Owners of private pools want clean floors and walls without trailing a cable or hose through the water. A brand that sells online needs a cordless robotic pool cleaner for them. It arrives by parcel, so it must survive careless handling and need no assembly by the buyer. One adult must be able to lift it out while it is still full of water, empty it without tools, and change worn parts with ordinary hand tools instead of returning it.

It works in chlorinated or salted water and dries in full sun. It climbs vertical walls of tile or liner, which take about a fifth of each run. It charges from the brand's existing 29.4 V, 2 A charger.

The maker is an appliance firm with moulding, casting, sheet-metal, machining, rubber, welding and electronics suppliers, and its own assembly and leak-test lines.

| Need | Target or limit |
|---|---|
| Yearly volume | 20,000 |
| Size as packed | 480 × 480 × 350 mm |
| Dry mass | 9.5 kg at most |
| Coverage per charge | 100 m² floor twice, plus walls |
| Run time | 2 h |
| Rated power | 130 W |
| Recharge | 6 h at most |
| Immersion | IP68, 2 m |
| Temperature | 5 to 45 °C, heat case at 40 °C ambient |
| Debris held | 3.5 litres, grains from 0.2 mm |
| Lifting load | 200 N upward |
| Floor fittings crossed | 8 mm proud |
| Finger safety | 12 mm test finger cannot touch the pump's moving parts |
| Parcel | 0.8 m drop in its carton; battery to UN 38.3 |

# The design

**Two hours from one charger**

1. *Speed.* Walls take 24 of the 120 minutes. Two passes over 100 m² in the other 96, with rollers 284 mm wide, need 200 / (0.284 × 96) = 7.3 m/min without overlap. I choose 10 m/min: rollers of 46 mm radius at 35 rpm. The surplus is for overlap.

2. *Battery.* The charger's 29.4 V means seven lithium cells in series, 25.9 V nominal. At 130 W throughout, two hours would take 260 Wh. On the floor the pump can slow from 2,800 to 2,400 rpm, and I estimate 82 W there. The mean is 0.2 × 130 + 0.8 × 82 = 92 W.
   - Two strings of 2.6 Ah give 135 Wh, or 1.5 h: too short.
   - Four strings give 269 Wh, but seven more cells, at the pack's 51 g a cell, add 0.36 kg, more than the robot's whole weight under water.
   - Three strings, 21 cells, give 202 Wh and 2.2 h.

**Staying on a wall**

3. *Weight in water.* The robot must sink, yet every newton of weight drags it down a wall. At an estimated 8.5 kg dry, I trim it to about 0.3 kg under water. Two foam floats under the lids, each 282 × 57 × 12 mm, supply 0.39 litre of that trim.

4. *Pump.* Jets at the ends could push the robot along, but would not press it to a wall. A central propeller blowing straight up does, and draws water through the floor. At an estimated 14 m³/h, water leaves the 68 mm duct at 1.1 m/s, a reaction of about 4 N. Holding 3 N of weight then needs a friction coefficient near 0.7. That is thin, so each roller has a foam traction ring in its middle.

5. *Pump heat.* The motor gives 0.22 N m at 2,800 rpm, 64 W, from 90 W: 26 W is heat. A plastic housing would hold it in the sealed box. A die-cast A380 housing stands in the flow, with the motor's face on its roof. Its 20 fins leave gaps under 10 mm, through which the test finger's tapered tip would reach the blades, less than 1 mm above the fins. So a rib stands on the roof between each two fins, 15 mm high and 1.8 mm thick at its foot, and leaves 3.6 mm at most. The ribs take about 460 of the 2,700 mm² through which water reaches the propeller.

**Four driven roller halves, two motors**

6. *Drive.* A gearmotor for each half would add two motors of 0.5 kg and roughly 1 kg to be floated. Instead, one 24 V gearmotor a side drives a front and a rear half by separate belts. Steering comes from the speed difference between the sides.
   - Ratio: 20 teeth drive 30, so 52 rpm becomes 35.
   - Force: 2 N m at each pinion gives 1.5 N m a half, or 33 N at the surface and 130 N in all. Grip limits traction, not torque.
   - Bearings: each belt pulls 2 / (2 × 0.0159) = 63 N, in opposite directions. Their 11.5 mm offset leaves a couple of 0.7 N m on the shaft. If one roller jams at the 4 N m peak, its belt alone pulls 4 / 0.0159 = 250 N, which the gearhead's bearings must be tested for.

7. *Rollers.* Finned EPDM mats button onto PP cores. Acetal pulleys carry the journals, which run wet in HDPE bushes. With the pulleys drawn, a roller drops out downward.

**Dirt in, dirt kept**

8. *Filters.* The motor box fills the middle, so one large central basket would have to stand above it. Two baskets, one on each side, use the space over the rollers and put an inlet behind each brush. They hold about 2 litres each. A raised throat with a silicone flap keeps dirt in when the pump stops. The mesh is a 180 micron weave.

9. *Emptying.* The lids hinge at the central channel. A button frees each one, and a sprung pin lifts it 5 mm for the fingers. The handle must first be swung to the other end.

**Keeping the box dry**

10. *Sealed box.* Motors, pack and controller share one PC-ABS V0 box. A 3 mm cord in a 2.3 mm groove is squeezed 23%. Each drive shaft passes two lip seals. A valve opens at 0.3 bar if a cell vents: 0.03 MPa × 288 × 98 mm = 850 N, or 53 N on each of 16 screws.

**A grip that folds and floats**

11. *Handle.* A fixed grip at this height stands 414 mm tall and misses the carton. One that swings 60° each way folds to about 306 mm. A hollow bar makes it float upright and steady the robot on a wall.
    - Bar: 200 N over a 100 mm hand gives 100 N × (195 − 25) mm = 17 N m at mid-span, about 9 MPa.
    - Pivot: 100 N a side, 32 mm outside the socket's mouth, gives about 6 MPa in the 20 mm acetal fitting. Its socket is in the side plate, so the shell carries none of it.

**Making**

- Shell, lids, chassis, bridge, side plates, track covers and handle: injection-moulded ASA, for sun and pool water. Walls are mostly 2.2 to 3 mm, with draft.
- Wheels, roller ends and pivot fittings: moulded acetal. The pinion's bore is reamed.
- Baskets and roller cores: moulded PP. Propeller: PP with 30% glass.
- Brushes, gasket, flaps and socket cap: moulded EPDM or silicone.
- Pump housing: die cast, seal seat and pilot machined, then powder coated with the seat masked. The coating's life in salted and chlorinated water is to be tested.
- Bought: motors, belts, seals, battery pack, charge socket, switch, valve, water sensor and screws.
- Wiring: seven leads, all inside the dry box, plug into one controller. No cable crosses a joint.

**Assembly and service**

1. Build the pump head and fit it to the box cover with the ports, controller and propeller.
2. Fit gearmotors, seals, sensor and pack in the box. Plug in, close and leak-test.
3. Screw the box into the chassis, then add both side plates.
4. Lift the rollers in from below. Fit pinions, belts, pulleys and track covers.
5. Add the lid lifters, shell, buttons, baskets, and the bridge with its lids.
6. Fit the pivot fittings and handle, then test in a tank.

For service, two screws free a track cover. The pinion's screw and washer then release the outer belt, and the pulleys follow once their own screws are out. The pack is harder to reach: the pivot sockets overhang the box cover, so a side plate must come off first. The steps for this, and a leak check afterwards, are still to be worked out.

**Check against the brief**

| Target | Verdict |
|---|---|
| 20,000 a year | Processes suit it; not costed |
| Packed size | To be tested with its carton: the robot is 422 wide, about 411 long and 306 high, folded |
| Mass | 8.5 kg estimated; to be weighed |
| Coverage | 2.7 floor passes without overlap; to be tested |
| Run time | 2.2 h estimated with a new pack; to be tested. The loss from ageing and 5 °C water must be worked out |
| Rated power | About 130 W on a wall, estimated: 90 W pump plus about 20 W a drive; to be tested |
| Recharge | 7.8 Ah / 2 A = 3.9 h plus taper; to be tested |
| IP68 at 2 m | To be tested |
| Temperature | To be tested; motors slow from 50 °C at the pack, so the box's heat balance at 40 °C ambient has to be calculated first |
| Debris | About 4 litres by volume, 0.18 mm mesh; most of it lies above the flaps, so filling and flow are to be tested |
| 200 N lift | To be tested; the shoulder screw's neck is the critical point, at an estimated 150 MPa. The robot's weight full of water is not yet summed against the 200 N |
| 8 mm fittings | To be tested: 9.1 mm under the box screws' heads, less the sag of the loaded brushes; if that exceeds 1.1 mm, the heads must be sunk into the chassis |
| Test finger | To be tested; by these sums the tip, 4 mm thick with a 2 mm radius, stops short of the blades. Past a lifted basket, the 3.6 mm gaps at the ribs let it in by 2 − √(2² − 1.8²) = 1.1 mm, and the blades are over 2 mm away. From above, it widens at 37°, so the grille's 6.2 mm gaps hold it (6.2 − 4) / (2 × tan 18.5°) = 3.3 mm behind its rounding, about 5 mm in; the blades lie 13 mm below the grille's top, and the propeller screw's head 9.8 mm |
| Wall climbing | To be tested; the ribs narrow the propeller's inlet by a sixth, which may cost flow and grip |
| Drop, UN 38.3 | To be tested |

Weak spots:

- A domed drain cover 25 mm high will ground the belly. The brand must be asked whether its customers' pools have them.
- Wall grip has little margin, and dirt in the baskets adds weight. This stays open until wet friction and thrust are measured; if they fall short, the trim floats or the propeller must change.
- A long spell on walls shortens the run below two hours.
- The belt centres are fixed, so there is no adjustment for wear.
- The springs are 304 stainless, which resists chlorides less well than 316. They must change to 316 before release.

design.py (build123d, millimetres) builds the pieces and their assembly, and ends with product, the parts list, where each made piece names the folder of its shop programs. Its other words: bodies: what moves as one, the first standing still; joins: how the copies of a body hold; joints: a tree, each at 0 in the pose drawn; after: joints that move first; holds_by: the pair that keeps a setting, or hand, or load; stops: copies that meet at the end of a range; couples: gears, screws, belts and cables; followers: pushed along until they touch; rolls: how it runs on the floor; springs: their two ends; cables: drawn only; order: each copy with the way it comes from, and how far; show: about six seconds of the product at work; comes_out: pulls right out; along: threaded on before the wire is fixed; limbs: a latch, tab or flap that bends as part of its piece; yearly: how many are made in a year; spec: the ratings, loads, sizes and flows of such a product; drives: what moves each axis. Part 1 of 3:

FILE: design.py
"""Cordless robotic pool cleaner. x runs along the rollers, y from front to rear, z up from the floor.

Pieces that come in pairs are drawn for the right side or the rear end; the other is turned half round about z.
Side pieces have their z along the robot's x, measured from its middle plane.
"""
import math

from build123d import *


# Moulding
WALL, THICK, DRAFT, RIB = 2.5, 3, 0.7, 1.8
SCREW_D, SCREW_L, SCREW_HEAD, PILOT, CLEAR = 3.5, 13, 6.6, 2.7, 3.9
SMALL_D, SMALL_L, SMALL_HEAD, SMALL_PILOT, SMALL_CLEAR = 2.9, 9.5, 5.5, 2.2, 3.2
BOSS_D, WASHER_T = 8, 1

# Axes
AXLE_Y, AXLE_Z, ROLLER_R = 150, 46, 46
PIVOT_Z, HANDLE_LEAN, HANDLE_SWING = 171, 3, 60
HINGE_Y, HINGE_Z, LID_SWING = 25, 203, 106
BUTTON_Z, BUTTON_STROKE = 163, 3

# Shell: rows of (height, half width, half length, corner radius, bow of the flank, bow of the end)
SHELL_ROWS = [(78, 189, 172.5, 40, 4, 1), (124, 184.5, 171, 36, 4, 3), (170, 176, 168, 33, 4, 8), (216, 167.5, 161, 32, 4, 15)]
SKIRT_Z, RIM_Z, CROWN_R = SHELL_ROWS[0][0], 211, 560
LID_PLAN = (164, 160.5, 29, 3, 12)
MOUTH, RIM_RELIEF = (314.6, 276), (329.4, 56)
ARCH_X, ARCH_Z, ARCH_R, ARCH_FLARE = 142, 124, 14, 3
BUTTON_W, BUTTON_H, BUTTON_R, BUTTON_PLAY = 35, 35, 12, 0.3
GRIP_RIB_L, GRIP_RIBS = 11, (3, 7, 11)  # heights above the button's middle
PIVOT_HOLE, TOP_SCREW_Z, TOP_HOLE = 21.5, 198, 7.5
SHELL_POSTS = [(sx * 80, sy * 150.5) for sx in (-1, 1) for sy in (-1, 1)]
POST_Z, POST_D, POST_BORE = 141, 13.5, 9

# Lids and latch
LID_T, CHANNEL_Y, NOTCH_R, APRON_X, APRON_Z = 3, 21, 35, 156.5, 199
LUG_X, LUG_L, LUG_R, LUG_SLOT, KNUCKLE_L, HINGE_PLAY, PIN_D, PIN_L, PIN_X = 140, 24, 5, 14, 4, 0.3, 4, 32, 140.6
STAPLE_Y, STAPLE_W, STAPLE_T, STAPLE_Z, TOOTH_W = 150.5, 15, 3, 167, 9
TONGUE_Z, TONGUE_W, TONGUE_END, TOOTH_TIP, TOOTH_ROOT = 172.5, 21, 145.5, 151.4, 148.6
BUTTON_FACE, BUTTON_BACK, BUTTON_LEAN = 170.5, 160, 5.5
STEM_Z, STEM_W, STEM_T, STEM_FORK, PRONG_T, BARB, BARB_Y, STEM_END = 158, 6.2, 3.4, 151, 1.9, 0.7, 139.8, 136.5
SPRING_D, SPRING_WIRE, SPRING_COILS, SPRING_FREE, SPRING_FOOT = 10, 0.8, 7, 25, 142.6  # 5 N as fitted
SPRING_L = BUTTON_BACK - SPRING_FOOT
LIFTER_AT, LIFTER_D, LIFTER_RISE, LIFTER_SPARE, LIFTER_FOOT, COLLAR_Z, COLLAR_T = (32, 151), 4, 5, 1, 152, 177, 2
TRIM_SIZE, TRIM_T, TRIM_Y = (282, 57), 12, 94  # leave about 0.3 kg of weight under water

# Bridge
DECK_Z, DECK_Y, DECK_FOOT = 196, 45, 187
DAM_Y, DECK_VENTS, VENT_D = 43, (50, 135), 2
DUCT_D, DUCT_Z, GRILLE_RINGS, GRILLE_SPOKES = 68, 164, (11, 19, 27), 6

# Chassis and side plates
SIDE_X, FLOOR_Z, FLOOR_Y, HOOD_R, WELL_Y, SHELF_Z = 157, 12, 95.5, 52, 141, 128
INLET_Y, INLET_L, INLET_W, INLET_Z = 80, 250, 16, 32
DRAIN_X, DRAIN_D, DRAIN_FLAP_D, DRAIN_PEG = 52, 34, 42, 4
END_Y, END_T, GUSSET_X = 141.2, 3.4, 18
SIDE_SCREWS = [(-80, 24), (80, 24), (-149, 135), (149, 135)]
NOSE_R, NOSE_X, LEDGE_Z, PLATE_Z, TAB_W, TAB_Z = 29.5, 146.8, 80.5, 193, 22, 204
PLATE_EDGE = [(160, AXLE_Z), (166, SKIRT_Z), (165, 100), (161.5, SHELF_Z + WALL), (155, POST_Z), (142, 180)]  # follows the shell's inside
# The pivot fitting carries the handle in a deep socket. The insert stands on a long, free boss that follows it, which spares the shoulder screw's neck.
SOCKET_FLOOR, SOCKET_MOUTH, SOCKET_KEYS, SOCKET_KEY_L = 137, 169, (0, 90, 180), 8
INSERT_X, INSERT_BOSS, INSERT_HOLE, INSERT_DEPTH = 163, 11.5, 6, 12

# Track cover
COVER_IN, COVER_OUT, COVER_R, COVER_EDGE = SIDE_X + THICK, 197, 30, 15
GROOVE_L, GROOVE_W, GROOVE_DEPTH = 322, 15, 1.5
COVER_SCREWS, COVER_SEAT = [(-94, 9), (94, 9)], 180

# Belt drive: HTD 5M to ISO 13050
# Each roller half has a belt of its own. The centres are 0.2 longer than the belt's, so it is taut with the journal's play taken up.
PITCH, BELT_TEETH, PULLEY_TEETH, PINION_TEETH = 5, 85, 30, 20
BELT_W, BELT_T, BELT_LAND, TOOTH_H, TOOTH_R, TOOTH_FILLET = 9, 3.6, 0.57, 2.06, 1.49, 0.43
GAP_DEPTH, GAP_R, GAP_FLANK, GAP_TIP, TOOTH_DRAFT = 2.2, 1.6, 6, 0.5, 0.5
WHEEL_IN, WHEEL_OUT, CHEEK_T, BELT_PLAY, PULLEY_CHEEK, PINION_CHEEK = 162, 185, 1.5, 0.5, 52, 35
TRACKS = [WHEEL_IN + CHEEK_T + BELT_PLAY, WHEEL_OUT - BELT_PLAY - BELT_W]
CHEEK_X = TRACKS[0] + BELT_W + BELT_PLAY
HEX_AF, HEX_SEAT, PINION_BORE, DRIVE_PIN_X, DRIVE_PIN_D, DRIVE_PIN_L = 19, 136.5, 8.03, 165, 3, 20

# Rollers
RING_W, BRUSH_IN, CORE_IN, DISC_X, DISC_R, CORE_R = 24, 13, 14.5, 142, 30, 26
BRUSH_ROOT, FINS, FIN_SEGMENTS, SLIT, PIMPLE_D, PIMPLE_R = 29, 24, 6, 1, 2.5, 41
KEYS, KEY_W, KEY_H, PEG_R, PEG_D, PEG_L = 3, 5, 1.2, 15, 4.4, 8
JOURNAL_D, JOURNAL_END, BUSH_D, BUSH_FLANGE, AXLE_D, AXLE_L, RUN = 26, 160.4, 31, 1.5, 8, 246, 0.3
HUB_D, AXLE_CHAMFER, CORE_WALL = 50, 1, 2.2
SEAM, STUD_D, STUD_SIDE, STUD_ROWS = 0.6, 3.5, 5.5, (28, 60, 92, 120)
ROLLER_TURN = 180 / FINS

# Handle, measured from its pivot
ARM_IN, ARM_SEAM, ARM_OUT, ARM_WALL, ARM_PLAY = 192, 205, 211, 2.2, 0.5
ARM_FOOT_R, ARM_FLARE, ARM_TOP, ARM_TOP_R = 18, 6, (19.5, 218), 14
ARM_SCREWS, ARM_JOINT, ARM_VENT_Z, ARM_VENT_D = [(-16, 100), (16, 100), (-14.5, 27), (14.5, 27)], 199, 209, 3
BAR_X, BAR_CROWN, BAR_END, GRIP_MOUTH, GRIP_ROOF = 184, 243, (165, 225), (94, 178), (53, 216)
BAR_ROWS = [(0, 0, 0, 0), (7, 0.6, 0.3, 0.3), (14, 2.8, 1.4, 1), (19.5, 7.2, 4, 2.2), (23, 13.5, 7, 4.5)]  # depth; inset of top, underside, end
BAR_ROOM = [(0, 2.5, 2.5, 2.5), (7, 3.1, 2.8, 2.8), (13.3, 5.1, 3.8, 3.5), (18, 9, 6, 4.6), (20.5, 13.8, 8.2, 6)]
TENON_Z, TENON_W, TENON_H, TENON_END, TENON_SCREW, BAR_PIN = 194, 24, 28, 197, 7.5, (120, 206)
WELD_INSET, WELD_W, WELD_STEP, DIRECTOR_W, DIRECTOR_H = 1.15, 1, 1.2, 0.7, 0.35
FITTING_D, FITTING_END, FINGER_X, FINGER_W, FINGER_R = 20, 199, 192.5, 10, 16.5  # the stop finger lies inside the arm
SHOULDER_D, SHOULDER_L = 6, 40  # ISO 7379

# Sealed box
BOX_WALL, BOX_X, BOX_Y, BOX_R, BOX_BOTTOM, BOX_TOP = 3.5, 140, 45, 8, 20, 105
FLANGE, FLANGE_T, GASKET_OUT, CORD, GROOVE = 13.6, 4.5, 4, 3, (4, 2.3)
FLANGE_SCREWS = [(48 * i - 120, s * (BOX_Y + 9.8)) for i in range(6) for s in (-1, 1)] + [(sx * (BOX_X + 9.8), sy * 28) for sx in (-1, 1) for sy in (-1, 1)]
BOX_FEET = [(sx * 95, sy * 33) for sx in (-1, 1) for sy in (-1, 1)]
MOTOR_SEAT, MOTOR_PAD, MOTOR_D, MOTOR_L, MOTOR_PCD, MOTOR_PILOT, SHAFT_D, LEAD_ANGLE = 138.6, 143.2, 42, 88, 35, 12, 8, 20
SEAL_D, OUTER_SEAL_D, OUTER_SEAL_X, SEAL_W, GLAND_D, GLAND_END = 16, 18, 154, 5, 24, 160  # shaft seals to DIN 3760
PUMP_D, PUMP_L, PUMP_SEAT, PUMP_PCD, PUMP_SEAL_D, PUMP_SEAL_W, PUMP_TIP, PUMP_FLAT, PUMP_DRIVE_L = 57, 46, 144, 40, 22, 7, 6, 2.5, 7
PLATEAU, PLATEAU_Z, HOUSING, HOUSING_T, HOUSING_SCREW, SPIGOT_D, SPIGOT_L, HOUSING_CORD = 80, 116.5, 78, 4, 31, 64, 3, 2.5
COOLING_FINS, FIN_PCD, FIN_SIZE, FIN_TOP, SEAT_LEAD = 20, 69, (8.4, 3.6), 162.5, 0.5
GUARD_PCD, GUARD_SIZE = 60.4, (4, 1.8)  # ribs that leave 3.6 at most beside the fins
PROP_Z, PROP_TOP, PROP_R, PROP_HUB, BLADES, BLADE_ARC, BLADE_Z, BLADE_RISE = 162, 183, 32.5, 13, 3, 84, 164, 17
CHARGE_X, SWITCH_X, VALVE_X, PORT_D, PORT_L, PORT_RECESS, PORT_FLANGE = 58, 96, -96, 12, 12, 1.15, 2  # M12 x 1
PORT_TOPS = [(CHARGE_X, DECK_Z), (SWITCH_X, DECK_Z), (VALVE_X, BOX_TOP + PORT_L)]
TETHER_X, TETHER_D, STRAP_Z, STRAP_T = 81, 3, 5, 1.5
SENSOR_SIZE, SENSOR_T, SENSOR_Z = (30, 20), 6, 79
PACK_L, PACK_W, PACK_H, CELL_D, PAD_X, PAD_T, PAD_SQUEEZE, PAD_SIZE = 94, 84, 70, 18.4, 38, 3, 1, (14, 56)
BOARD_X, BOARD_Z, BOARD_L, BOARD_W, BOARD_R, BOARD_T = -97, 97, 78, 80, 3, 1.6
BOARD_HOLES = [(sx * 34, sy * 35) for sx in (-1, 1) for sy in (-1, 1)]
PLUGS = {"battery": (26, -26), "pump": (6, -27), "charge": (-10, -28), "switch": (-23, -28), "left": (17, 29), "right": (-13, 29), "water": (-30, 11)}
BOX_FLOOR, LID_TOP = BOX_BOTTOM + BOX_WALL, BOX_TOP + BOX_WALL
PACK_Z = BOX_FLOOR + PAD_T - PAD_SQUEEZE
PUMP_ROOF, SHAFT_END = PUMP_SEAT + BOX_WALL, WHEEL_OUT - 0.5
SEAT_MOUTH = PUMP_ROOF + PUMP_SEAL_W + 1
HOUSING_SCREWS = [(sx * HOUSING_SCREW, sy * HOUSING_SCREW) for sx in (-1, 1) for sy in (-1, 1)]

# Filter baskets
BASKET_X, BASKET_T, BASKET_IN, BASKET_RIM, BASKET_LIP = 145, 2, 62, 206, 3
BASKET_BACK = [(90, INLET_Z), (90.5, 66), (95.5, 66), (127, 108)]
BASKET_LEAN, BASKET_TOP = 0.75, 210
WINDOW_COLUMNS, WINDOW_W = (26, 72, 118), 40
INNER_WINDOWS, OUTER_WINDOWS, MESH_T, MESH_LAP = [(48, 92), (98, 142), (148, 192)], [(116, 147), (153, 182)], 0.3, 4
THROAT_L, THROAT_Z, THROAT_EDGE, THROAT_SLOPE, TAB_L = 240, 112, 77.7, 55, 14
GRIP_Z, GRIP_D, GRIP_BORE = 178, 10, 2.8
FLAP_W, FLAP_L, FLAP_T, FLAP_HINGE, FLAP_PEG_Y, FLAP_PEG_D, FLAP_PEGS = 21, 244, 1.5, 0.6, 75.2, 2.5, (-105, -63, -21, 21, 63, 105)


# Drafted features. Each is drawn at its first height and narrows toward its second.

def lean(height, draft=DRAFT):
    return abs(height) * math.tan(math.radians(draft))


def polar(radius, degrees):
    return radius * math.cos(math.radians(degrees)), radius * math.sin(math.radians(degrees))


def cone(d, start, end, draft=DRAFT, at=(0, 0)):
    plane, height = Plane((*at, start), x_dir=(1, 0, 0), z_dir=(0, 0, end - start)), abs(end - start)
    return Solid.make_cone(d / 2, d / 2 - lean(height, draft), height, plane) if draft else Solid.make_cylinder(d / 2, height, plane)


def pin(d, start, end, at=(0, 0)):
    return cone(d, start, end, 0, at)


def pilot(d, start, end):
    """A drafted hole for a thread-forming screw, of this size half way down."""
    return cone(d + lean(end - start), start, end)


def cross_pin(d, start, end):
    way = Vector(end) - Vector(start)
    return Solid.make_cylinder(d / 2, way.length, Plane(start, z_dir=way))


def prism(sketch, start, end, draft=DRAFT):
    with BuildPart() as body:
        extrude(sketch, abs(end - start), taper=draft)
        if end < start:
            mirror(about=Plane.XY, mode=Mode.REPLACE)
    return body.part.moved(Pos(0, 0, start))


def slab(length, width, start, end, at=(0, 0), r=0, draft=DRAFT):
    with BuildSketch() as outline:
        with Locations(at):
            RectangleRounded(length, width, r) if r else Rectangle(length, width)
    return prism(outline.sketch, start, end, draft)


def hexagon(across, start, end):
    with BuildSketch() as outline:
        RegularPolygon(across / 2, 6, major_radius=False)
    return prism(outline.sketch, start, end)


def sector(inner, outer, middle, half):
    with BuildSketch() as fan:
        Circle(outer)
        Circle(inner, mode=Mode.SUBTRACT)
        Polygon((0, 0), *[polar(2 * outer, middle + half * k / 2) for k in range(-2, 3)], align=None, mode=Mode.INTERSECT)
    return fan.sketch


def flatted(d, flat, start, end, draft=0):
    with BuildSketch() as section:
        Circle(d / 2)
        with Locations((0, flat + d / 2)):
            Rectangle(d, d, mode=Mode.SUBTRACT)
    return prism(section.sketch, start, end, draft)


def lead_in(d, at, way, size=0.6):
    """The chamfer at the mouth of a bore that runs from height at along way."""
    return cone(d + 2 * size, at, at + way * (size + 0.2), 45)


def nose(d, tip, start):
    """The cone on a shaft that leads it through a seal's lip."""
    return cone(d, start, start + (d - tip) / 2 / lean(1, LEAD_ANGLE), LEAD_ANGLE)


def barbed_peg(d, grip, at=(0, 0), root=0):
    return [pin(d, root, -grip, at), cone(d + 1.4, -grip, -grip - 3, 22, at)]


def cut(*tools):
    add(list(tools), mode=Mode.SUBTRACT)


def keep(tool):
    add(tool, mode=Mode.INTERSECT)


def rim(part, top=True):
    """The outer edges of a body's highest or lowest face."""
    return part.faces().sort_by(Axis.Z)[-1 if top else 0].outer_wire().edges()


# Shell, lids and buttons

def plan(a, b, r, bow_x, bow_y, inset=0, z=0):
    """A rectangle with bowed sides and round corners."""
    a, b = a - inset, b - inset
    x, y = a - bow_x, b - bow_y
    with BuildSketch(Plane.XY.offset(z)) as outline:
        with BuildLine():
            ThreePointArc((x, -y), (a, 0), (x, y))
            ThreePointArc((x, y), (0, b), (-x, y))
            ThreePointArc((-x, y), (-a, 0), (-x, -y))
            ThreePointArc((-x, -y), (0, -b), (x, -y))
        make_face()
        fillet(outline.vertices(), r - inset)
    return outline.sketch


def shell_body(inset=0):
    with BuildPart() as body:
        loft([plan(*row[1:], inset, row[0]) for row in SHELL_ROWS])
    return body.part


def crown(top):
    """All that lies under the arc of the lids, lowered or raised to this height."""
    return Solid.make_cylinder(CROWN_R + top - RIM_Z, 520, Plane((-260, 0, RIM_Z - CROWN_R), x_dir=(0, 0, -1), z_dir=(1, 0, 0)))


def under(body, top):
    with BuildPart() as trimmed:
        add(body)
        keep(crown(top))
    return trimmed.part


def crown_height(y, top=RIM_Z):
    return RIM_Z - CROWN_R + math.sqrt((CROWN_R + top - RIM_Z) ** 2 - y ** 2)


def arch():
    foot = ARCH_X + lean(ARCH_Z, ARCH_FLARE)
    with BuildPart() as tool:
        with BuildSketch(Plane.XZ) as outline:
            Polygon((-foot, 0), (foot, 0), (ARCH_X, ARCH_Z), (-ARCH_X, ARCH_Z), align=None)
            fillet(outline.vertices().group_by(Axis.Y)[-1], ARCH_R)
        extrude(amount=260, both=True)
    return tool.part


TURNS = [Location(), Rot(0, 0, 180)]
SIDEWAYS = Plane.YZ.location
REARWARD = Plane((0, 0, 0), x_dir=(-1, 0, 0), z_dir=(0, 1, 0)).location


def button_window():
    return slab(BUTTON_W, BUTTON_H, BUTTON_BACK, 230, (0, BUTTON_Z), BUTTON_R, 0).moved(REARWARD)


def flank_holes():
    return [cross_pin(d, (RIM_RELIEF[0] / 2, 0, z), (240, 0, z)) for d, z in ((PIVOT_HOLE, PIVOT_Z), (TOP_HOLE, TOP_SCREW_Z))]


def make_shell():
    deck = crown_height(MOUTH[1] / 2, RIM_Z - WALL) + 1
    with BuildPart() as fittings:  # under each lid
        add(slab(2 * SIDE_X - 1, 2, deck, deck - 5, (0, MOUTH[1] / 2 + 1), draft=5))  # laps the end wall of the chassis
        add(under(cone(LIFTER_D + 5, deck, COLLAR_Z + COLLAR_T + LIFTER_RISE, at=LIFTER_AT), RIM_Z - 1))
    with BuildPart() as shell:
        add(under(shell_body(), RIM_Z))
        fillet(rim(shell.part), 2)
        cut(under(shell_body(WALL), RIM_Z - WALL))
        cut(slab(*MOUTH, PIVOT_Z + 10, RIM_Z + 5, draft=0))
        cut(slab(*RIM_RELIEF, TAB_Z, RIM_Z + 5, r=2, draft=0))
        cut(arch())
        staple_way = slab(STAPLE_W + 2, 13.5, PIVOT_Z + 10, RIM_Z, (0, STAPLE_Y), 1, 0)
        for turn in TURNS:
            add(fittings.part.moved(turn))
            cut(*[tool.moved(turn) for tool in [button_window(), *flank_holes(), staple_way, pin(LIFTER_D + 2 * RUN, COLLAR_Z, RIM_Z, LIFTER_AT)]])
        for at in SHELL_POSTS:  # screw wells under the lids
            add(under(cone(POST_D, DECK_Z, POST_Z, at=at), RIM_Z - 1))
            cut(cone(POST_BORE, DECK_Z, POST_Z + WALL, at=at), pin(CLEAR, POST_Z, POST_Z + WALL, at))
    return shell.part


def hinge_bore(d, side, start, end, y=HINGE_Y):
    return cross_pin(d, (side * start, y, HINGE_Z), (side * end, y, HINGE_Z))


def hinge_block(x, length, r, foot, y=HINGE_Y):
    """A round-ended lug about the hinge line, with drafted flanks that run to the height foot."""
    way, spread = math.copysign(1, foot - HINGE_Z), r + lean(foot - HINGE_Z, 1.5)
    with BuildPart() as lug:
        with BuildSketch(Plane.YZ.offset(x)):
            with BuildLine():
                Polyline((y - r, HINGE_Z), (y - spread, foot), (y + spread, foot), (y + r, HINGE_Z))
                ThreePointArc((y + r, HINGE_Z), (y, HINGE_Z - way * (r - 0.1)), (y - r, HINGE_Z))
            make_face()
        extrude(amount=length, both=True)
        keep(slab(length, 4 * r, foot, HINGE_Z - way * (r + 1), (x, y)))
    return lug.part


def staple_window():
    return slab(TOOTH_W + 1, 6, STAPLE_Y - STAPLE_T, 200, (0, TONGUE_Z + 2.8), draft=0).moved(REARWARD)


def pin_way(side, reach):
    """The hinge pin's bore in a lid. It is blind, and the side plate closes its mouth."""
    return hinge_bore(PIN_D + 0.1, side, PIN_X - PIN_L / 2 - HINGE_PLAY, reach)


def basket_mouth(inset):
    """The plan of a basket's rim."""
    near = BASKET_IN - lean(BASKET_RIM - INLET_Z, BASKET_LEAN)
    far = BASKET_BACK[-1][0] + lean(BASKET_RIM - BASKET_BACK[-1][1], BASKET_LEAN)
    with BuildSketch() as outline:
        with Locations((0, (near + far) / 2)):
            Rectangle(2 * (BASKET_X + lean(BASKET_RIM - INLET_Z, BASKET_LEAN) - inset), far - near - 2 * inset)
    return outline.sketch


def notch_corners(part):
    """The two upright edges where the notch for the pump's outlet meets the lid's straight edge."""
    upright = part.edges().filter_by(lambda edge: edge.bounding_box().size.Z > 10)
    return upright.sort_by(lambda edge: math.hypot(edge.center().X, edge.center().Y) + edge.center().Y)[:2]


def make_lid():
    top, cheek = RIM_Z + LID_T, LUG_L / 2 + HINGE_PLAY
    with BuildPart() as apron:
        add(slab(2 * APRON_X, WALL, top, APRON_Z, (0, CHANNEL_Y + WALL / 2 + 0.1)))
        add(cone(2 * (NOTCH_R + WALL), top, APRON_Z))
        keep(slab(400, 100, PIVOT_Z, top, (0, CHANNEL_Y + 50.1), draft=0))
        cut(cone(2 * NOTCH_R + 0.6, APRON_Z - 1, top + 1))
        fillet(notch_corners(apron.part), 4)
        for side in (-1, 1):
            cut(slab(LUG_L + 2 * HINGE_PLAY + 0.3, 20, APRON_Z - 1, RIM_Z - 1.5, (side * LUG_X, HINGE_Y)))
            add([hinge_block(side * (LUG_X + end * (cheek + length / 2)), length, 3.8, RIM_Z + 1) for end, length in ((-1, KNUCKLE_L + 0.4), (1, KNUCKLE_L))])
    with BuildPart() as frame:  # lands on the basket's rim
        add(prism(basket_mouth(0), top, PIVOT_Z + 10))
        cut(prism(basket_mouth(RIB), PIVOT_Z + 10, top))
        cut(crown(BASKET_RIM))
    with BuildPart() as lid:
        add(prism(plan(*LID_PLAN), PIVOT_Z, top + 1, 0))
        keep(slab(400, 200, PIVOT_Z, top + 1, (0, CHANNEL_Y + 100), draft=0))
        cut(pin(2 * NOTCH_R, PIVOT_Z, top + 1))
        fillet(notch_corners(lid.part), 4)
        keep(crown(top))
        cut(crown(RIM_Z))
        fillet(lid.faces().sort_by(SortBy.AREA)[-2:].sort_by(Axis.Z)[-1].edges(), 1.8)
        add([under(apron.part, RIM_Z + 1), under(frame.part, RIM_Z + 1)])
        with BuildPart() as staple:  # latch
            add(slab(STAPLE_W, STAPLE_T, RIM_Z - 19, STAPLE_Z, (0, STAPLE_Y)))
            with BuildSketch(Plane.YZ):  # a ramp of 57 degrees pushes the button aside
                Polygon((STAPLE_Y + 0.6, STAPLE_Z), (STAPLE_Y - 2.1, STAPLE_Z + 4.2), (STAPLE_Y - 2.1, STAPLE_Z), align=None)
            extrude(amount=STAPLE_W, both=True, mode=Mode.SUBTRACT)
            add([slab(RIB, 6, RIM_Z - 18.5, TONGUE_Z + 9, (side * 5.5, STAPLE_Y - 3)) for side in (-1, 1)])
            cut(staple_window())
        cut(*[pin_way(side, APRON_X + 1) for side in (-1, 1)])
    return lid.part


def make_lifter():
    """The sprung pin that throws a lid open by 5 when its button is pressed."""
    top = crown_height(LIFTER_AT[1]) - 0.15
    with BuildPart() as lifter:
        add([cone(LIFTER_D + 0.2, COLLAR_Z, LIFTER_FOOT, 0.5), pin(SPRING_D + 1, COLLAR_Z, COLLAR_Z + COLLAR_T), cone(LIFTER_D + 0.2, COLLAR_Z + COLLAR_T, top, 0.5)])
        fillet(rim(lifter.part), 1.5)
        chamfer(rim(lifter.part, False), 0.5)
    return lifter.part


def make_trim_float():
    with BuildPart() as trim:  # closed-cell foam that bends to the lid's arc, drawn flat
        add(slab(*TRIM_SIZE, 0, TRIM_T, r=5, draft=0))
    return trim.part


def tongue_slot():
    """The opening that the staple drops through, round the button's tooth."""
    with BuildPart() as slot:
        add(slab(STAPLE_W + 2, 50, TOOTH_ROOT, BUTTON_BACK - 1, (0, TONGUE_Z - BUTTON_Z + 24), draft=0))
        with BuildSketch(Plane.YZ):
            y = TONGUE_Z - BUTTON_Z
            Polygon((y - 1, TOOTH_ROOT), (y + WALL, TOOTH_ROOT), (y + 0.7, TOOTH_TIP), (y - 1, TOOTH_TIP), align=None)
        extrude(amount=TOOTH_W / 2, both=True, mode=Mode.SUBTRACT)
    return slot.part


def stem_blank(root):
    return slab(2 * STEM_W, STEM_T + 2 * lean(root - BARB_Y, 0.5), root, STEM_END, (0, STEM_Z - BUTTON_Z), draft=0.5)


def make_button():
    width, height, stem = BUTTON_W - 2 * BUTTON_PLAY, BUTTON_H - 2 * BUTTON_PLAY, (0, STEM_Z - BUTTON_Z)
    face = Plane((0, 0, BUTTON_FACE), x_dir=(1, 0, 0), z_dir=(0, *polar(1, 90 - BUTTON_LEAN)))
    with BuildPart() as room:
        add(slab(width - 4, height - 4, BUTTON_BACK, BUTTON_FACE + 5, r=BUTTON_R - 2.3))
        split(bisect_by=face.offset(-WALL), keep=Keep.BOTTOM)
    with BuildPart() as prongs:  # snap through the end wall of the chassis
        with BuildSketch(Plane.XZ.offset(-stem[1])):
            half, slot = STEM_W / 2, STEM_W / 2 - PRONG_T
            Polygon((0, BUTTON_FACE), (0, STEM_FORK), (slot, STEM_FORK - 1), (slot, STEM_END), (half - 0.6, STEM_END), (half + BARB, BARB_Y - 0.5),
                    (half + BARB, BARB_Y), (half, BARB_Y), (half, BUTTON_BACK), (half + BARB, BUTTON_BACK), (half + BARB + 0.2, BUTTON_FACE), align=None)
            mirror(about=Plane.YZ)
        extrude(amount=STEM_T, both=True)
        keep(stem_blank(BUTTON_FACE))
    with BuildPart() as inside:
        add(slab(TONGUE_W, WALL + 0.4, BUTTON_FACE, TONGUE_END, (0, TONGUE_Z - BUTTON_Z + WALL / 2)))
        add([slab(2, 7, BUTTON_FACE, TONGUE_END, (side * (TONGUE_W / 2 - 1), TONGUE_Z - BUTTON_Z - 1.5)) for side in (-1, 1)])
        add(prongs.part)
        add([slab(*size, BUTTON_FACE, BUTTON_BACK, stem) for size in ((SPRING_D + 3, 1.5), (1.5, SPRING_D + 3))])
        split(bisect_by=face.offset(-1), keep=Keep.BOTTOM)
        cut(tongue_slot())
    with BuildPart() as button:
        add(slab(width, height, BUTTON_BACK, BUTTON_FACE + 5, r=BUTTON_R - BUTTON_PLAY))
        split(bisect_by=face, keep=Keep.BOTTOM)
        fillet(rim(button.part), 1.2)
        add([slab(GRIP_RIB_L, 1.6, -0.2, 0.5, (0, y), 0.7, 20).moved(face.location) for y in GRIP_RIBS])
        cut(room.part)
        add(inside.part)
    return button.part


def make_spring():
    with BuildPart() as spring:
        add(pin(SPRING_D, 0, SPRING_L))
        cut(pin(SPRING_D - 2 * SPRING_WIRE, 0, SPRING_L))
    return spring.part


def bridge_bores(side, reach):
    screw = cross_pin(PILOT, (side * (SIDE_X - 11.5), 0, TOP_SCREW_Z), (side * reach, 0, TOP_SCREW_Z))
    return [screw] + [hinge_bore(PIN_D + 0.25, side, LUG_X - LUG_L / 2 - 1, reach, y) for y in (-HINGE_Y, HINGE_Y)]


def make_bridge():
    under_deck = DECK_Z - WALL
    with BuildPart() as grille:
        for radius in GRILLE_RINGS[::-1]:
            add(pin(2 * radius + RIB, under_deck, DECK_Z))
            cut(pin(2 * radius - RIB, under_deck, DECK_Z))
        with PolarLocations(DUCT_D / 4, GRILLE_SPOKES):
            add(slab(DUCT_D / 2 + 2, WALL, under_deck, DECK_Z, draft=0))
        add(pin(10, under_deck, DECK_Z))
    with BuildPart() as bridge:
        add(slab(2 * SIDE_X, 2 * DECK_Y, DECK_Z, DECK_FOOT, r=3))
        cut(slab(2 * (SIDE_X - WALL), 2 * (DECK_Y - WALL), DECK_FOOT, under_deck, r=1))
        add(cone(DUCT_D + 2 * WALL + 0.6, under_deck, DUCT_Z))
        add([slab(RIB, 2 * DECK_Y - 3, under_deck, DECK_FOOT, (side * x, 0)) for side in (-1, 1) for x in (77, 116)])
        cut(cone(DUCT_D, DUCT_Z, DECK_Z), lead_in(DUCT_D, DUCT_Z, 1, 1.2))
        add(grille.part)
        for side in (-1, 1):
            add(under(slab(2 * SIDE_X, 2, DECK_Z, RIM_Z, (0, side * (DAM_Y - 1))), RIM_Z))  # the lid shuts on this dam
            cut(*[slab(3, 6, RIM_Z, crown_height(DAM_Y) - VENT_D, (x, side * (DAM_Y - 1))) for x in (-LUG_X, LUG_X)])  # air vents
            cut(*[pin(VENT_D, under_deck, DECK_Z, (side * x, DAM_Y - 5)) for x in DECK_VENTS])
            add(slab(13, BOSS_D, DECK_Z, TOP_SCREW_Z + 4, (side * (SIDE_X - 6.5), 0)))
            for y in (-HINGE_Y, HINGE_Y):
                add(hinge_block(side * LUG_X, LUG_L, LUG_R, DECK_Z, y))
                cut(slab(LUG_L - 5, 4, under_deck, HINGE_Z - 4.5, (side * LUG_X, y)))
                cut(slab(LUG_SLOT, 4, HINGE_Z + LUG_R, APRON_Z, (side * LUG_X, math.copysign(HINGE_Y - LUG_R - 0.3, y))))
            cut(*bridge_bores(side, SIDE_X + 1))
        cut(*[pin(20.8, under_deck, DECK_Z, (x, 0)) for x in (CHARGE_X, SWITCH_X)], pin(TETHER_D, under_deck, DECK_Z, (TETHER_X, 0)))
    return bridge.part


# Chassis
# Floor, end walls, side plates, the shell's deck, lids and bridge close the pump's room; water enters it through the baskets.

def chassis_room(inset, top):
    """All that lies above the chassis' underside, or above a face so far inside it."""
    r, floor, shelf = HOOD_R + inset, FLOOR_Z + inset * THICK / WALL, SHELF_Z + inset
    on_hood = lambda degrees: (AXLE_Y + polar(r, degrees)[0], AXLE_Z + polar(r, degrees)[1])
    well = on_hood(math.degrees(math.acos((WELL_Y - inset - AXLE_Y) / r)))
    with BuildPart() as room:
        with BuildSketch(Plane.YZ) as section:
            with BuildLine():
                Polyline((0, top), (0, floor), (FLOOR_Y - inset, floor), on_hood(176))
                ThreePointArc(on_hood(176), on_hood(140), well)
                Polyline(well, (WELL_Y + 1 - inset, shelf), (230, shelf), (230, top), (0, top))
            make_face()
            corners = section.vertices().filter_by(lambda v: v.X > 1 and (v.Y < floor + 1 or abs(v.Y - well[1]) < 0.1))
            fillet(corners, 4.5 - inset)
            mirror(about=Plane.YZ)
        extrude(amount=230, both=True)
    return room.part


def chassis_pilots(side, reach):
    return [cross_pin(PILOT, (side * (SIDE_X - 11.5), y, z), (side * reach, y, z)) for y, z in SIDE_SCREWS]


def stem_bore(side, reach):
    return slab(STEM_W + RUN, STEM_T + 0.5, side * (END_Y - END_T), side * reach, (0, STEM_Z), draft=0).moved(REARWARD)


def lifter_hollow():
    return cone(6.5, SHELF_Z, LIFTER_FOOT - LIFTER_SPARE - WALL, at=LIFTER_AT)


def inlet(side):
    return slab(INLET_L + 0.4, INLET_W + 0.4, FLOOR_Z, INLET_Z, (0, side * INLET_Y), 2)


def make_chassis():
    floor, shelf, seat = FLOOR_Z + THICK, SHELF_Z + WALL, COLLAR_Z - SPRING_L
    with BuildPart() as ramp:  # leads a basket's inner side to its place
        add(slab(2.4, 11.6, floor, 62, (0, BASKET_IN - 6.2)))
        split(bisect_by=Plane((0, BASKET_IN - 0.8, INLET_Z + 8), z_dir=(0, *polar(1, 22))), keep=Keep.BOTTOM)
    with BuildPart() as chassis:
        add(chassis_room(0, shelf))
        cut(chassis_room(WALL, shelf + 1))
        keep(prism(plan(*SHELL_ROWS[1][1:], WALL + 1.6), 0, shelf, 0))
        for side in (-1, 1):
            add(slab(INLET_L + 2 * WALL, INLET_W + 2 * WALL, floor, INLET_Z, (0, side * INLET_Y), 4.5))
            cut(inlet(side))
            add(under(slab(2 * SIDE_X + 10, END_T, shelf, RIM_Z, (0, side * END_Y)), RIM_Z - WALL))
            add([slab(WALL, 14, shelf, TONGUE_Z - 4, (x, side * (END_Y + 7))) for x in (-GUSSET_X, GUSSET_X)])
            add([slab(2, 12, AXLE_Z + 44, shelf, (x * (BASKET_X - 2.5), side * (WELL_Y - 7.5))) & chassis_room(1, shelf + 1) for x in (-1, 1)])  # guide the basket
            add(slab(2 * SIDE_X - 30, RIB, floor, floor + 4, (0, side * 20)))
            with Locations((side * DRAIN_X, 0)):
                cut(*[prism(sector(6, DRAIN_D / 2, 45 + 90 * i, 35), FLOOR_Z, floor, 0) for i in range(4)], pin(DRAIN_PEG, FLOOR_Z, floor))
            for y, z in SIDE_SCREWS:
                foot = floor if z < shelf else shelf
                add(slab(20, BOSS_D, foot, z + 4, (side * (SIDE_X - 3), y)))
                if z < shelf:
                    cut(slab(20, BOSS_D - 4.5, FLOOR_Z, z - 4, (side * (SIDE_X - 0.5), y)))
            cut(stem_bore(side, END_Y + END_T), *chassis_pilots(side, SIDE_X + 1))
        for turn in TURNS:
            add([ramp.part.moved(turn * Pos(x, 0)) for x in (-100, 100)])
            add([post.moved(turn) for post in (cone(SPRING_D + 1.5, shelf, seat, at=LIFTER_AT), cone(SPRING_D - 2.2, seat, seat + 3, 5, LIFTER_AT))])
            add(slab(WALL, 6, shelf, seat, (LIFTER_AT[0], END_Y + 3)).moved(turn))
            cut(lifter_hollow().moved(turn), cone(LIFTER_D + 2 * RUN, seat + 3, LIFTER_FOOT - LIFTER_SPARE, at=LIFTER_AT).moved(turn))
        with Locations(*SHELL_POSTS):
            add(cone(BOSS_D, shelf, POST_Z))
            cut(pilot(PILOT, POST_Z, SHELF_Z))
        with Locations(*BOX_FEET):
            add(cone(14, floor, floor + 3))
            cut(cone(10, floor + 3, floor), pin(CLEAR + 0.6, FLOOR_Z, floor))
        keep(slab(2 * SIDE_X, 400, 0, RIM_Z, draft=0))
    return chassis.part


def bush_key(grow=0):
    return slab(2.4 + 2 * grow, 2.4 + 2 * grow, NOSE_X, COVER_IN, (0, BUSH_D / 2))


def bush_seat(y):
    return [cone(BUSH_D, NOSE_X, COVER_IN, at=(y, AXLE_Z)), bush_key(0.15).moved(Pos(y, AXLE_Z))]


def socket_keys(grow=0):
    """Three short keys, unevenly spaced, so that the pivot fitting goes in one way only. Its underside, which bears, has no slot."""
    return [slab(6 + 10 * grow, WALL + 2 * grow, SOCKET_FLOOR, SOCKET_FLOOR + SOCKET_KEY_L + 2 * grow, (7.5 + 5 * grow, 0)).rotate(Axis.Z, angle) for angle in SOCKET_KEYS]


def make_side_plate():
    drive, pivot, ends = (0, AXLE_Z), (0, PIVOT_Z), [(-AXLE_Y, AXLE_Z), (AXLE_Y, AXLE_Z)]
    half = [(FLOOR_Y + 3, FLOOR_Z), (AXLE_Y, AXLE_Z - NOSE_R + 1), *PLATE_EDGE, (PLATE_EDGE[-1][0], RIM_Z),
            (CHANNEL_Y, RIM_Z), (CHANNEL_Y, PLATE_Z), (TAB_W / 2, PLATE_Z), (TAB_W / 2, TAB_Z)]
    with BuildPart() as ramp:  # leads a basket's end to its place
        add(slab(2.2, 58, SIDE_X, BASKET_X + 0.7, (0, 60)))
        split(bisect_by=Plane((0, 50, BASKET_X + 0.7), z_dir=(0, *polar(1, 106))), keep=Keep.TOP)
    with BuildPart() as ledge:  # backs the shell's skirt
        add(slab(2 * PLATE_EDGE[2][0], WALL, COVER_IN, ARM_IN, (0, LEDGE_Z)))
        keep(prism(plan(*SHELL_ROWS[0][1:], WALL + 1), 0, RIM_Z, 0).moved(SIDEWAYS.inverse()))
    with BuildPart() as plate:
        with BuildSketch(Plane.XY.offset(SIDE_X)):
            Polygon(*half, *[(-y, z) for y, z in half[::-1]], align=None)
            with Locations(*ends):
                Circle(NOSE_R)
            with Locations((0, RIM_Z - CROWN_R)):
                Circle(CROWN_R - WALL, mode=Mode.INTERSECT)
        extrude(amount=THICK)
        add([ledge.part] + [ramp.part.moved(Pos(y, 0)) for y in (-INLET_Y, INLET_Y)])
        with Locations(*ends):
            add(cone(2 * NOSE_R, SIDE_X, NOSE_X))
            cut(*[prism(sector(BUSH_D / 2 + 3, NOSE_R - WALL, 60 * i, 27), COVER_IN, NOSE_X + WALL) for i in range(6)])
            cut(lead_in(BUSH_D, NOSE_X, 1))
        cut(*[tool for y, _ in ends for tool in bush_seat(y)])
        with Locations(*[(y, AXLE_Z + z) for y, z in COVER_SCREWS]):
            add(cone(BOSS_D + 0.5, COVER_IN, COVER_SEAT))
            cut(pilot(PILOT, COVER_SEAT, COVER_SEAT - 12), cone(4, SIDE_X, COVER_SEAT - 14))
        add([slab(230, 1.6, COVER_IN, COVER_IN + 2.5, (0, AXLE_Z + side * (COVER_R - WALL - 1.1))) for side in (-1, 1)])
        add([slab(RIB + 0.2, PIVOT_Z - LEDGE_Z - 10, COVER_IN, SOCKET_MOUTH, (y, (PIVOT_Z + LEDGE_Z - 10) / 2 + 1)) for y in (-7, 7)])
        add([slab(RIB + 0.2, 72, COVER_IN, SOCKET_MOUTH, (y, LEDGE_Z + 36)) for y in (-80, 80)])
        add([slab(RIB + 0.2, PLATE_Z - PIVOT_Z - 9, COVER_IN, SOCKET_MOUTH - 2, (y, (PLATE_Z + PIVOT_Z + 7) / 2)) for y in (-7, 7)])
        add(slab(2 * DAM_Y, 2, COVER_IN, SOCKET_MOUTH - 3, (0, PLATE_Z - 1.2)))
        add([cone(FITTING_D + 6, COVER_IN, SOCKET_MOUTH, at=pivot), cone(FITTING_D + 6, SIDE_X, SOCKET_FLOOR - THICK, at=pivot)])
        with Locations(pivot):
            cut(cone(FITTING_D - 0.2, SOCKET_MOUTH, SOCKET_FLOOR), lead_in(FITTING_D - 0.2, SOCKET_MOUTH, -1))
            add([cone(INSERT_BOSS, SOCKET_FLOOR, INSERT_X), *socket_keys()])
            cut(pin(INSERT_HOLE, INSERT_X, INSERT_X - INSERT_DEPTH), cone(INSERT_HOLE, SOCKET_FLOOR - THICK, INSERT_X - INSERT_DEPTH - WALL))
        add([slab(26, WALL, SIDE_X, SIDE_X - 5, (side * 30, DECK_FOOT - WALL / 2)) for side in (-1, 1)])
        add(slab(24, 2, SIDE_X, SIDE_X - 2.5, (0, FLOOR_Z + THICK + 1.2)))
        add([slab(2, 20, SIDE_X, SIDE_X - 2.5, (side * (WELL_Y - WALL - 1.1), 114)) for side in (-1, 1)])
        cut(pin(GLAND_D + 0.6, SIDE_X, COVER_IN, drive), *[pin(CLEAR, SIDE_X, COVER_IN, at) for at in SIDE_SCREWS + [(0, TOP_SCREW_Z)]])
    return plate.part


def make_bush():
    with BuildPart() as bush:
        add([pin(BUSH_D + 7, NOSE_X - BUSH_FLANGE, NOSE_X), cone(BUSH_D + 0.08, NOSE_X, COVER_IN)])
        chamfer(rim(bush.part), 0.5)
        add(bush_key())
        cut(cone(JOURNAL_D + RUN, COVER_IN, NOSE_X - BUSH_FLANGE), lead_in(JOURNAL_D + RUN, COVER_IN, -1, 0.5))
    return bush.part


def stadium(length, width):
    with BuildSketch() as outline:
        SlotOverall(length, width)
    return outline.sketch


def cover_body(inset):
    with BuildPart() as body:
        add(prism(stadium(2 * (AXLE_Y + COVER_R - inset), 2 * (COVER_R - inset)), COVER_IN, COVER_OUT - inset, 2))
        fillet(rim(body.part), COVER_EDGE - inset)
        cut(prism(stadium(GROOVE_L + 2 * inset, GROOVE_W + 2 * inset), COVER_OUT + 1 - inset, COVER_OUT - GROOVE_DEPTH - inset, 30))
    return body.part


def cover_vents():
    """Notches in the rim that let air out at the top and water in at the bottom."""
    return [slab(16, 8, COVER_IN, COVER_IN + 3, (end * 130, side * COVER_R), draft=5) for end in (-1, 1) for side in (-1, 1)]


def make_track_cover():
    with BuildPart() as cover:
        add(cover_body(0))
        cut(cover_body(WALL), *cover_vents())
        with Locations(*COVER_SCREWS):
            add(cone(12, COVER_OUT - 2, COVER_SEAT))
            cut(cone(7.8, COVER_OUT, COVER_SEAT + WALL), pin(CLEAR, COVER_SEAT, COVER_SEAT + WALL))
    return cover.part


# Belt drive

def pitch_radius(teeth):
    return teeth * PITCH / (2 * math.pi)


def toothed(teeth, start, end, turn=0):
    """An HTD 5M rim, of its size half way along, with a gap at the angle turn and a lead-in at its end."""
    outside, way = pitch_radius(teeth) - BELT_LAND, math.copysign(1, end - start)
    centre = Vector(outside - GAP_DEPTH + GAP_R, 0)
    with BuildSketch() as gap:
        with BuildLine():
            feet = [centre + Vector(polar(GAP_R, side * (90 + GAP_FLANK))) for side in (-1, 1)]
            mouth = [foot + Vector(polar(GAP_DEPTH, side * GAP_FLANK)) for side, foot in zip((-1, 1), feet)]
            ThreePointArc(feet[0], centre - Vector(GAP_R, 0), feet[1])
            Polyline(feet[0], *mouth, feet[1])
        make_face()
    with BuildSketch(Plane.XY.offset(start)) as outline:
        Circle(outside)
        with PolarLocations(0, teeth):
            add(gap.sketch, mode=Mode.SUBTRACT)
        fillet(outline.vertices().filter_by(lambda v: math.hypot(v.X, v.Y) > outside - 0.01), GAP_TIP)
    with BuildPart() as wheel:
        extrude(outline.sketch.rotate(Axis.Z, turn), end - start)
        draft(wheel.faces().sort_by(Axis.Z)[1:-1], Plane((0, 0, (start + end) / 2), z_dir=(0, 0, way)), TOOTH_DRAFT)
        cut(pin(2 * outside + 2, end - way / 2, end).cut(cone(2 * outside, end - way / 2, end, 30)))
    return wheel.part


def make_pulley():
    """With its journal, so that the roller drops out once the pulleys are drawn. The belt runs on one side of the cheek or on the other."""
    shoulder, turn = DISC_X + THICK + 0.2, 180 / PULLEY_TEETH - ROLLER_TURN
    with BuildPart() as pulley:
        add([pin(PULLEY_CHEEK, CHEEK_X, CHEEK_X + CHEEK_T), toothed(PULLEY_TEETH, CHEEK_X, WHEEL_IN, turn), toothed(PULLEY_TEETH, CHEEK_X + CHEEK_T, WHEEL_OUT, turn)])
        with BuildPart() as journal:
            add([pin(BUSH_D + 5, JOURNAL_END, WHEEL_IN), cone(JOURNAL_D, JOURNAL_END, shoulder)])
            chamfer(rim(journal.part, False), 0.5)
        add(hexagon(HEX_AF - 0.15, shoulder, HEX_SEAT))
        chamfer(rim(pulley.part, False), 0.5)
        cut(cone(37.5, WHEEL_OUT, JOURNAL_END + 3.5), cone(JOURNAL_D - 2 * WALL, WHEEL_IN + WALL, shoulder + WALL))
        cut(cone(14, shoulder + WALL, HEX_SEAT + WALL), pin(CLEAR, HEX_SEAT, HEX_SEAT + WALL))
    return pulley.part


def make_pinion(moulded=False):
    """It seats on the shaft's cross pin, which drives it by the slot. The bore is reamed."""
    floor = DRIVE_PIN_X + DRIVE_PIN_D / 2
    with BuildSketch() as pockets:
        Circle(10.8)
        Circle(6.5, mode=Mode.SUBTRACT)
        Rectangle(2 * DRIVE_PIN_L, DRIVE_PIN_D + 2 * WALL, mode=Mode.SUBTRACT)
    with BuildPart() as pinion:
        add([pin(PINION_CHEEK, WHEEL_IN, WHEEL_IN + CHEEK_T), toothed(PINION_TEETH, WHEEL_IN + CHEEK_T, WHEEL_OUT)])
        cut(cone(21.6, WHEEL_OUT, floor + WALL), prism(pockets.sketch, WHEEL_IN, floor))
        add(cone(13.4, floor + WALL, WHEEL_OUT))
        cut(slab(DRIVE_PIN_L + 0.8, DRIVE_PIN_D + 0.15, WHEEL_IN, floor), lead_in(PINION_BORE, WHEEL_IN, 1, 0.4))
        cut(cone(PINION_BORE - 0.2, WHEEL_OUT, WHEEL_IN) if moulded else pin(PINION_BORE, WHEEL_IN, WHEEL_OUT))
    return pinion.part


def belt_path(out=0):
    """A belt's pitch line, or a line so far outside it, anticlockwise."""
    small, large = pitch_radius(PINION_TEETH) + out, pitch_radius(PULLEY_TEETH) + out
    slant = 90 + math.degrees(math.asin((large - small) / AXLE_Y))
    on_pulley = lambda degrees: Vector(AXLE_Y, 0) + Vector(polar(large, degrees))
    with BuildLine() as path:
        ThreePointArc(polar(small, slant), (-small, 0), polar(small, -slant))
        Line(polar(small, -slant), on_pulley(-slant))
        ThreePointArc(on_pulley(-slant), on_pulley(0), on_pulley(slant))
        Line(on_pulley(slant), polar(small, slant))
    return path.wire()


def make_belt():
    line = belt_path()
    first = line.param_at_point((-pitch_radius(PINION_TEETH), 0, 0))

    def spot(tooth, along, height):
        t = (first + (tooth + along / PITCH) / BELT_TEETH) % 1
        return line @ t + (line % t).rotate(Axis.Z, 90) * (BELT_LAND + height)

    root = [Vector(TOOTH_R + TOOTH_FILLET, TOOTH_FILLET) + Vector(polar(TOOTH_FILLET, angle)) for angle in (180, 225, 270)]
    with BuildLine() as teeth:
        for i in range(BELT_TEETH):
            before, after = ([spot(i, side * v.X, v.Y) for v in root] for side in (-1, 1))
            ThreePointArc(*before)
            ThreePointArc(before[0], spot(i, 0, TOOTH_H), after[0])
            ThreePointArc(*after)
            Line(after[-1], spot(i + 1, -root[-1].X, 0))
    with BuildPart() as belt:
        extrude(Face(belt_path(BELT_T - TOOTH_H - BELT_LAND), [teeth.wire()]), BELT_W, dir=(0, 0, 1))
    return belt.part


# Rollers
# Each half is located at its own bush; the 2.5 between the two halves takes up the mouldings' lengths.

def core_body(grow=0, end=CORE_IN):
    """The outside of a roller core with its three keys, or the brush's room for it."""
    with BuildPart() as body:
        add(cone(2 * CORE_R, DISC_X, end))
        with PolarLocations(CORE_R - 2, KEYS, 90):
            add(slab(2 * (2 + KEY_H + grow), KEY_W + 2 * grow, DISC_X, end))
    return body.part

def drive_lugs(grow=0):
    return [slab(8, 7 + 2 * grow, DISC_X, DISC_X - 6 - grow, (CORE_R - 4.2 + 10 * grow, 0), draft=4).rotate(Axis.Z, 30 + 360 / KEYS * i) for i in range(KEYS)]


def stud_places():
    """On the core's face at both sides of the brush's seam, with z outward."""
    depths = [(z, math.sqrt((CORE_R - lean(DISC_X - z)) ** 2 - STUD_SIDE ** 2)) for z in STUD_ROWS]
    return [Plane((side * STUD_SIDE, -depth, z), z_dir=(0, -1, 0)).location for z, depth in depths for side in (-1, 1)]


def stud_holes(reach):
    return [pin(STUD_D, -CORE_WALL - 1, reach).moved(place) for place in stud_places()]


def make_core():
    with BuildPart() as core:
        add(core_body())
        cut(cone(2 * (CORE_R - CORE_WALL), DISC_X, CORE_IN + WALL), lead_in(2 * (CORE_R - CORE_WALL), DISC_X, -1), *drive_lugs(0.1), *stud_holes(2))
        add(cone(AXLE_D + 5, CORE_IN + WALL, CORE_IN + 14))
        cut(cone(AXLE_D + 2 * RUN, CORE_IN + 14, CORE_IN), lead_in(AXLE_D + RUN, CORE_IN, 1))
        with PolarLocations(PEG_R, KEYS, 90):
            cut(pin(PEG_D - 0.1, CORE_IN, CORE_IN + WALL))
    return core.part


def make_roller_end():
    disc, plug, floor = DISC_X + THICK, 2 * (CORE_R - CORE_WALL) + 0.08, HEX_SEAT - 8
    with BuildPart() as end:
        add([pin(2 * DISC_R, DISC_X, disc), cone(plug, DISC_X, DISC_X - 14), *drive_lugs()])
        chamfer(rim(end.part, False), 0.6)
        cut(cone(plug - 2 * WALL, DISC_X - 14, DISC_X))
        add([cone(JOURNAL_D, DISC_X, floor - WALL), cone(AXLE_D + 5, floor - WALL, floor - 18)])
        cut(hexagon(HEX_AF, disc, floor))
        with PolarLocations(18.5, 6):  # flood and drain the core
            cut(pin(5, DISC_X, disc))
        add(cone(BOSS_D, floor, HEX_SEAT))
        cut(cone(AXLE_D + 2 * RUN, floor - 18, floor - THICK), lead_in(AXLE_D + 2 * RUN, floor - 18, 1), pin(PILOT, floor - THICK, HEX_SEAT))
    return end.part


def seam():
    return slab(SEAM, CORE_R, BRUSH_IN, DISC_X, (0, -CORE_R), draft=0)


def make_brush():
    """A finned mat that is wrapped round the core and buttoned to it. It is moulded curled, not flat"""
    length = DISC_X - BRUSH_IN
    segment = length / FIN_SEGMENTS
    with BuildPart() as fin:
        with BuildSketch(Plane.XY.offset(BRUSH_IN)):
            Polygon((BRUSH_ROOT - 0.5, -1.15), (ROLLER_R, -0.7), (ROLLER_R, 0.7), (BRUSH_ROOT - 0.5, 1.15), align=None)
        extrude(amount=length)
        slits = [BRUSH_IN + i * segment for i in range(1, FIN_SEGMENTS)]
        cut(*[slab(ROLLER_R, 4, z - SLIT / 2, z + SLIT / 2, (ROLLER_R, 0), draft=0) for z in slits])
        pimples = [BRUSH_IN + (i + 0.5) * segment / 2 for i in range(2 * FIN_SEGMENTS)]
        add([cross_pin(PIMPLE_D, (PIMPLE_R, -1.6, z), (PIMPLE_R, 1.6, z)) for z in pimples])
    with BuildPart() as brush:
        add(pin(2 * BRUSH_ROOT, BRUSH_IN, DISC_X))
        cut(core_body(0.1, BRUSH_IN), cone(2 * CORE_R, BRUSH_IN, CORE_IN, 0), seam())
        add([body.moved(place) for place in stud_places() for body in barbed_peg(STUD_D, CORE_WALL + 0.5, root=1.5)])
        with PolarLocations(0, FINS, ROLLER_TURN):
            add(fin.part)
    return brush.part


def make_ring():
    with BuildPart() as ring:
        add(pin(2 * ROLLER_R, -RING_W / 2, RING_W / 2))
        cut(pin(HUB_D, -RING_W / 2, RING_W / 2))
    return ring.part


def make_ring_hub():
    with BuildPart() as hub:
        add(cone(HUB_D + 1.4, CORE_IN, -RING_W / 2))
        chamfer(rim(hub.part, False), 0.8)
        cut(cone(HUB_D - 3.6, -RING_W / 2, CORE_IN - WALL))
        add(cone(AXLE_D + 5.5, CORE_IN - WALL, -RING_W / 2))
        with PolarLocations(PEG_R, KEYS, 90):
            add([pin(PEG_D, CORE_IN, CORE_IN + THICK), cone(PEG_D, CORE_IN + THICK, CORE_IN + PEG_L, 7)])
        with PolarLocations(PEG_R, KEYS, -90):  # drain holes, which also clear the core's gate
            cut(pin(6, CORE_IN - WALL, CORE_IN))
        cut(pin(AXLE_D - 0.1, -RING_W / 2, CORE_IN), cone(AXLE_D + 0.5, -RING_W / 2, CORE_IN - 5), lead_in(AXLE_D + 0.5, -RING_W / 2, 1))
    return hub.part


def make_axle():
    with BuildPart() as axle:
        Cylinder(AXLE_D / 2, AXLE_L)
        chamfer(axle.edges().filter_by(GeomType.CIRCLE), AXLE_CHAMFER)
    return axle.part


# Handle

def arm_outline(inset=0, z=0):
    foot, top, top_z = ARM_FOOT_R - inset, ARM_TOP[0] - inset, ARM_TOP[1] - inset
    low, way = polar(foot, -ARM_FLARE), polar(1, 90 - ARM_FLARE)
    with BuildSketch(Plane.XY.offset(z)) as outline:
        with BuildLine():
            ThreePointArc((-low[0], low[1]), (0, -foot), low)
            for side in (-1, 1):
                TangentArc((side * low[0], low[1]), (side * top, top_z), tangent=(side * way[0], way[1]))
            Line((-top, top_z), (top, top_z))
        make_face()
        fillet(outline.vertices().group_by(Axis.Y)[-1], ARM_TOP_R - inset)
    return outline.sketch


def arm_body(inset, start, end, edge=0):
    with BuildPart() as body:
        loft([arm_outline(inset, start), arm_outline(inset + lean(end - start, 1.5), end)], ruled=True)
        if edge:
            fillet(rim(body.part, end > start), edge)
    return body.part


def tenon_socket():
    return slab(TENON_W + 0.6, TENON_H + 0.6, ARM_IN, TENON_END, (0, TENON_Z), 3)


def stop_pocket(grow, start, end):
    """Room for the fitting's end and for its finger's swing, open at the arm's foot."""
    apex, hub = -(FINGER_W / 2 + grow) / math.sin(math.radians(HANDLE_SWING)), FITTING_D / 2 + 0.5 + grow
    with BuildSketch() as pocket:
        with Locations((0, apex)):
            add(Face(Wire.make_polygon([(0, 0), polar(60, 90 - HANDLE_SWING), polar(60, 90 + HANDLE_SWING)])))
        Circle(FINGER_R + 0.6 + grow, mode=Mode.INTERSECT)
        with Locations((0, -ARM_FOOT_R / 2)):
            Rectangle(2 * hub, ARM_FOOT_R + FINGER_W)
    return prism(pocket.sketch, start, end)


def make_arm():
    floor = ARM_IN + ARM_WALL
    with BuildPart() as arm:
        add(arm_body(0, ARM_SEAM, ARM_IN, 2.5))
        cut(arm_body(ARM_WALL, ARM_SEAM, floor))
        add(slab(TENON_W + 5, TENON_H + 5, floor, TENON_END + ARM_WALL, (0, TENON_Z), 5))
        add(stop_pocket(ARM_WALL + 0.2, floor, INSERT_X + SHOULDER_L - ARM_PLAY) & arm_body(ARM_WALL / 2, ARM_SEAM, ARM_IN))
        add(slab(1.6, TENON_Z - 32, floor, ARM_SEAM - 3, (0, (TENON_Z + 4) / 2)))
        add([slab(45, 1.6, floor, ARM_SEAM - 3, (0, z)) for z in (75, 145)])
        add([cone(10, floor, ARM_JOINT, at=at) for at in ARM_SCREWS])
        add([slab(4, 4, floor, ARM_JOINT, (y * 1.3, z)) for y, z in ARM_SCREWS[:2]])
        with Locations(*ARM_SCREWS):
            cut(cone(SMALL_HEAD + 0.5, ARM_IN, ARM_JOINT - ARM_WALL), pin(SMALL_CLEAR, ARM_IN, ARM_JOINT))
        cut(tenon_socket(), stop_pocket(0, ARM_IN, FITTING_END + ARM_PLAY), pin(SHOULDER_D + 0.25, ARM_IN, ARM_SEAM))
        cut(*[pin(CLEAR, ARM_IN, ARM_SEAM, (side * TENON_SCREW, TENON_Z)) for side in (-1, 1)])
    return arm.part


def make_arm_cap():
    roof = ARM_OUT - ARM_WALL
    with BuildPart() as cap:
        add(arm_body(0, ARM_SEAM, ARM_OUT, 4))
        add(arm_body(ARM_WALL + 0.2, ARM_SEAM, ARM_SEAM - 2))
        cut(arm_body(ARM_WALL + 1.5, ARM_SEAM - 2, roof))
        add([slab(2.6, 4.4, roof + 0.5, ARM_JOINT, (y + math.copysign(2.3, y), z)) for y, z in ARM_SCREWS[2:]])
        with Locations(*ARM_SCREWS):
            add(cone(6, roof + 0.5, ARM_JOINT))
            cut(pilot(SMALL_PILOT, ARM_JOINT, roof - 0.5))
        cut(pin(10.6, ARM_SEAM, ARM_OUT), pin(ARM_VENT_D, ARM_SEAM, ARM_OUT, (0, ARM_VENT_Z)))
    return cap.part


def bar_section(depth, top, bottom, end):
    x, shift = BAR_X - end, 0.45 * bottom
    low = [(x, BAR_END[0] + bottom), (GRIP_MOUTH[0] + shift, GRIP_MOUTH[1] + bottom), (GRIP_ROOF[0] + shift, GRIP_ROOF[1] + bottom)]
    with BuildSketch(Plane.XY.offset(depth)) as section:
        with BuildLine():
            ThreePointArc((-x, BAR_END[1] - top), (0, BAR_CROWN - top), (x, BAR_END[1] - top))
            Polyline((x, BAR_END[1] - top), *low, *[(-u, v) for u, v in low[::-1]], (-x, BAR_END[1] - top))
        make_face()
        corners = section.vertices().sort_by(lambda v: abs(v.X))
        fillet(corners[:2], 36)
        fillet(corners[2:4], 16)
        fillet(corners[4:], 5)
    return section.sketch


def bar_body(rows):
    with BuildPart() as body:
        loft([bar_section(*row) for row in rows])
    return body.part


def tenon_pilot(side, reach):
    return cross_pin(PILOT, (side * (TENON_END - 12), TENON_Z, TENON_SCREW), (side * reach, TENON_Z, TENON_SCREW))
